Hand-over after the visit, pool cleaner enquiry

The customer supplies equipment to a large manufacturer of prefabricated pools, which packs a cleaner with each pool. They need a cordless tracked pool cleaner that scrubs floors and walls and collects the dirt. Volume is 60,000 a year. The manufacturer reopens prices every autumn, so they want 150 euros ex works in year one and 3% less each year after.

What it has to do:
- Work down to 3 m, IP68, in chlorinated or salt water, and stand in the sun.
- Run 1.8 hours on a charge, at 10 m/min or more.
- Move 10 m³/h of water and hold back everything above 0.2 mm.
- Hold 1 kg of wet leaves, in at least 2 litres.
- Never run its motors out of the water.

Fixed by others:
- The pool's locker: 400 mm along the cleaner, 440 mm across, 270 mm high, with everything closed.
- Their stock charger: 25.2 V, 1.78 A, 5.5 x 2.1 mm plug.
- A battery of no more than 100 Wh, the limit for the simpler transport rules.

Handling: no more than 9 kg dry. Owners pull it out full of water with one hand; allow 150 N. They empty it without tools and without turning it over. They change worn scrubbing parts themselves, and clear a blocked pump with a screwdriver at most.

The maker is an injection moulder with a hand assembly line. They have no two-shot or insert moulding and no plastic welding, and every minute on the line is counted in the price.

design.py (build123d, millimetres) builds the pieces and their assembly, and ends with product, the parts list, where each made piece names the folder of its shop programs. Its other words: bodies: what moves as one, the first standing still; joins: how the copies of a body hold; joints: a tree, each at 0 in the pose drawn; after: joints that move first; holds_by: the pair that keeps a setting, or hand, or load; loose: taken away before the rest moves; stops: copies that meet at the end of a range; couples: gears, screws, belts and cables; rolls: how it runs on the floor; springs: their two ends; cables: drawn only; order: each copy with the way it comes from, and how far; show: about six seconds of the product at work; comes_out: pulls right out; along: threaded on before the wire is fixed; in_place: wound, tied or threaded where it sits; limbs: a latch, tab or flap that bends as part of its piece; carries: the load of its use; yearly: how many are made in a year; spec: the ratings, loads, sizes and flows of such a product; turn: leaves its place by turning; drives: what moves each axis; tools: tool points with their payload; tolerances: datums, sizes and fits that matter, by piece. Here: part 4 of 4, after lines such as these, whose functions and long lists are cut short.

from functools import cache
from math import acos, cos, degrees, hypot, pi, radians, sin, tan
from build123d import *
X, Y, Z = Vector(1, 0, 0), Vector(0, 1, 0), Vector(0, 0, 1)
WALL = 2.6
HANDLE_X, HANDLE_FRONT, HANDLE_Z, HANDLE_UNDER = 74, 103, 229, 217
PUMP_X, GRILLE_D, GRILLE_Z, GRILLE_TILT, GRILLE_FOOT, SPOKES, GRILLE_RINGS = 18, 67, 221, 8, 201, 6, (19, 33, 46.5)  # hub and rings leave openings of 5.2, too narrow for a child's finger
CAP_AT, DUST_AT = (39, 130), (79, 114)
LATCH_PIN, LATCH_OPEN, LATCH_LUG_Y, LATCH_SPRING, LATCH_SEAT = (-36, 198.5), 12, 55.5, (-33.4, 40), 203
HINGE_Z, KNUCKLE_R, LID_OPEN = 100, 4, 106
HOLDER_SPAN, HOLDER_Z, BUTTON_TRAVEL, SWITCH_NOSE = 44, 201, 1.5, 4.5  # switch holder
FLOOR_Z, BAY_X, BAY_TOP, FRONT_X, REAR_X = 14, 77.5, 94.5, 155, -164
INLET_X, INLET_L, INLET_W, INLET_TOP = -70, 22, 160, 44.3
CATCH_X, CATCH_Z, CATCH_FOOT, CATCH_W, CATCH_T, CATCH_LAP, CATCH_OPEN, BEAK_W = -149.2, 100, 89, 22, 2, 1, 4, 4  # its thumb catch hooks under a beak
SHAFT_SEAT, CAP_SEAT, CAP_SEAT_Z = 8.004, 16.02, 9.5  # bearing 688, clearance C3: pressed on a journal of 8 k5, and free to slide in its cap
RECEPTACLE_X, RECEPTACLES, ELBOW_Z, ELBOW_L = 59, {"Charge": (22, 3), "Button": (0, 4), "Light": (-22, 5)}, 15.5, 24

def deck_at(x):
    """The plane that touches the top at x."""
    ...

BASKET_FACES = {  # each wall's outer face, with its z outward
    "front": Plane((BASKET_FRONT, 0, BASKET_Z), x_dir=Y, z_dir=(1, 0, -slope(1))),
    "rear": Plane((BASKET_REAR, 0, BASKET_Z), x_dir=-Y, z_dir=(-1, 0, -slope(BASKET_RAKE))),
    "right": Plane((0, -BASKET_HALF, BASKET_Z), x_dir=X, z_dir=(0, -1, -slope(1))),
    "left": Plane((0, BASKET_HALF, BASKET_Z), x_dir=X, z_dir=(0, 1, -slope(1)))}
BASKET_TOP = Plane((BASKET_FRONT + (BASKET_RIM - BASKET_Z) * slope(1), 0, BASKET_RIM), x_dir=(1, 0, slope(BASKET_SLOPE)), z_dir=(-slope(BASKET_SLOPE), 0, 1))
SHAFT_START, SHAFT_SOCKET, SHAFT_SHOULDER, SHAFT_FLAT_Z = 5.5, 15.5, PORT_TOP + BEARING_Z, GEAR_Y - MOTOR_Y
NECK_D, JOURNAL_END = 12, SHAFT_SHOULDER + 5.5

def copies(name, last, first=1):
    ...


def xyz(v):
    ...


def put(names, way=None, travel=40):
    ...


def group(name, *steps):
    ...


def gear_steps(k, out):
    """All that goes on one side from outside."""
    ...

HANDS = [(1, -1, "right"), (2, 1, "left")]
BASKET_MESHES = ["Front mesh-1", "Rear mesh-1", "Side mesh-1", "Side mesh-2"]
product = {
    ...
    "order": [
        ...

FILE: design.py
        {"put": [f"{name} connector-1" for name in RECEPTACLES], "path": [[0, 0, 8], [20, 0, 0], [0, 0, 70]]},  # on their leads, with the top standing in front of the chassis
        put("@top", Z, 130), *[put(copies("Shell screw", 2 * k, 2 * k - 1), Y * s) for k, s, _ in HANDS],
        put("Impeller-1", Z, 60), put("Impeller washer-1", Z), put("Impeller screw-1", Z), put("Grille-1", Z),  # through the outlet, as its owner clears it
        group("basket cover", put("Basket cover-1"), put("Top mesh-1", -BASKET_TOP.z_dir)),
        group("basket", put("Basket-1"), put("Inlet flap-1", Z, 130), put("Flap strip-1", Z, 130), put(copies("Flap screw", 3), Z, 130),
              *[{"put": [copy], "path": [xyz(-face.z_dir * 3), xyz(Z * 150)]} for copy, face in zip(BASKET_MESHES, BASKET_FACES.values())],
              {"put": ["@basket cover"], "turn": {"at": [CATCH_X, 0, CATCH_Z], "axis": [0, -1, 0], "angle": 6}, "path": [[-2, 0, 0], [0, 0, 50]]},
              *[put(f"Basket pin-{k}", Y * s, 20) for k, s, _ in HANDS]),
        put("@basket", Z, 210),
        group("lid", put("Lid-1"), put(copies("Latch spring", 2), Z), {"put": ["Latch-1"], "path": [[0, 0, 4], [-3, 0, 0], [0, 0, 50]]}, *[put(f"Latch pin-{k}", Y * s, 20) for k, s, _ in HANDS]),
        {"put": ["@lid"], "path": [[-3.5, 0, 0], [0, 0, 130]]}, *[put([f"Hinge pin-{k}", f"Stop pin-{k}"], Y * s) for k, s, _ in HANDS],
        *[step for k, s, _ in HANDS for step in gear_steps(k, Y * s)],
        group("cap", put("Socket cap-1"), put("Cap seal-1", -deck_at(CAP_AT[0]).z_dir)), put("@cap", Z), put(["Dust cover-1", "Charger plug-1"], Z),
    ],
    "show": [
        {"move": {"plug": 30}, "seconds": 0.5}, {"move": {"button": BUTTON_TRAVEL}, "seconds": 0.3}, {"move": {"button": 0}, "light": True, "seconds": 0.3},
        {"move": {"roll": 400, "impeller": 2160, "flap": 45}, "seconds": 2.2, "steady": True},
        {"move": {"flap": 0, "latch": LATCH_OPEN}, "seconds": 0.3}, {"move": {"lid": LID_OPEN}, "seconds": 0.8}, {"move": {"basket": 210}, "seconds": 1},
        {"move": {"catch": CATCH_OPEN}, "seconds": 0.2}, {"move": {"basket cover": 135}, "seconds": 0.8},
    ],
    "tolerances": {"Drive shaft": {"general": "ISO 2768-mK", "features": [{"at": [SHAFT_SEAT / 2, 0, (SHAFT_SHOULDER + JOURNAL_END) / 2], "size": "js5"}]}},  # 8 k5
    "spec": {"size": [360, 390, None], "grams": 8000, "volts": 21.6, "watts": 55, "ip": 68, "run_hours": 1.8,
             "loads": [{"on": "Top panel-1", "newtons": 150, "way": [0, 0, 1], "at": [(HANDLE_X + HANDLE_FRONT) / 2, 0, HANDLE_Z - WALL]}],  # lifted by its handle, full of water
             "flows": [{"of": "water", "bar": 0.02, "in": [INLET_X, 0, FLOOR_Z + 2], "out": [PUMP_X + 10, 10, GRILLE_Z - 10], "open": {"flap": 60}, "bore": 15}]},
}
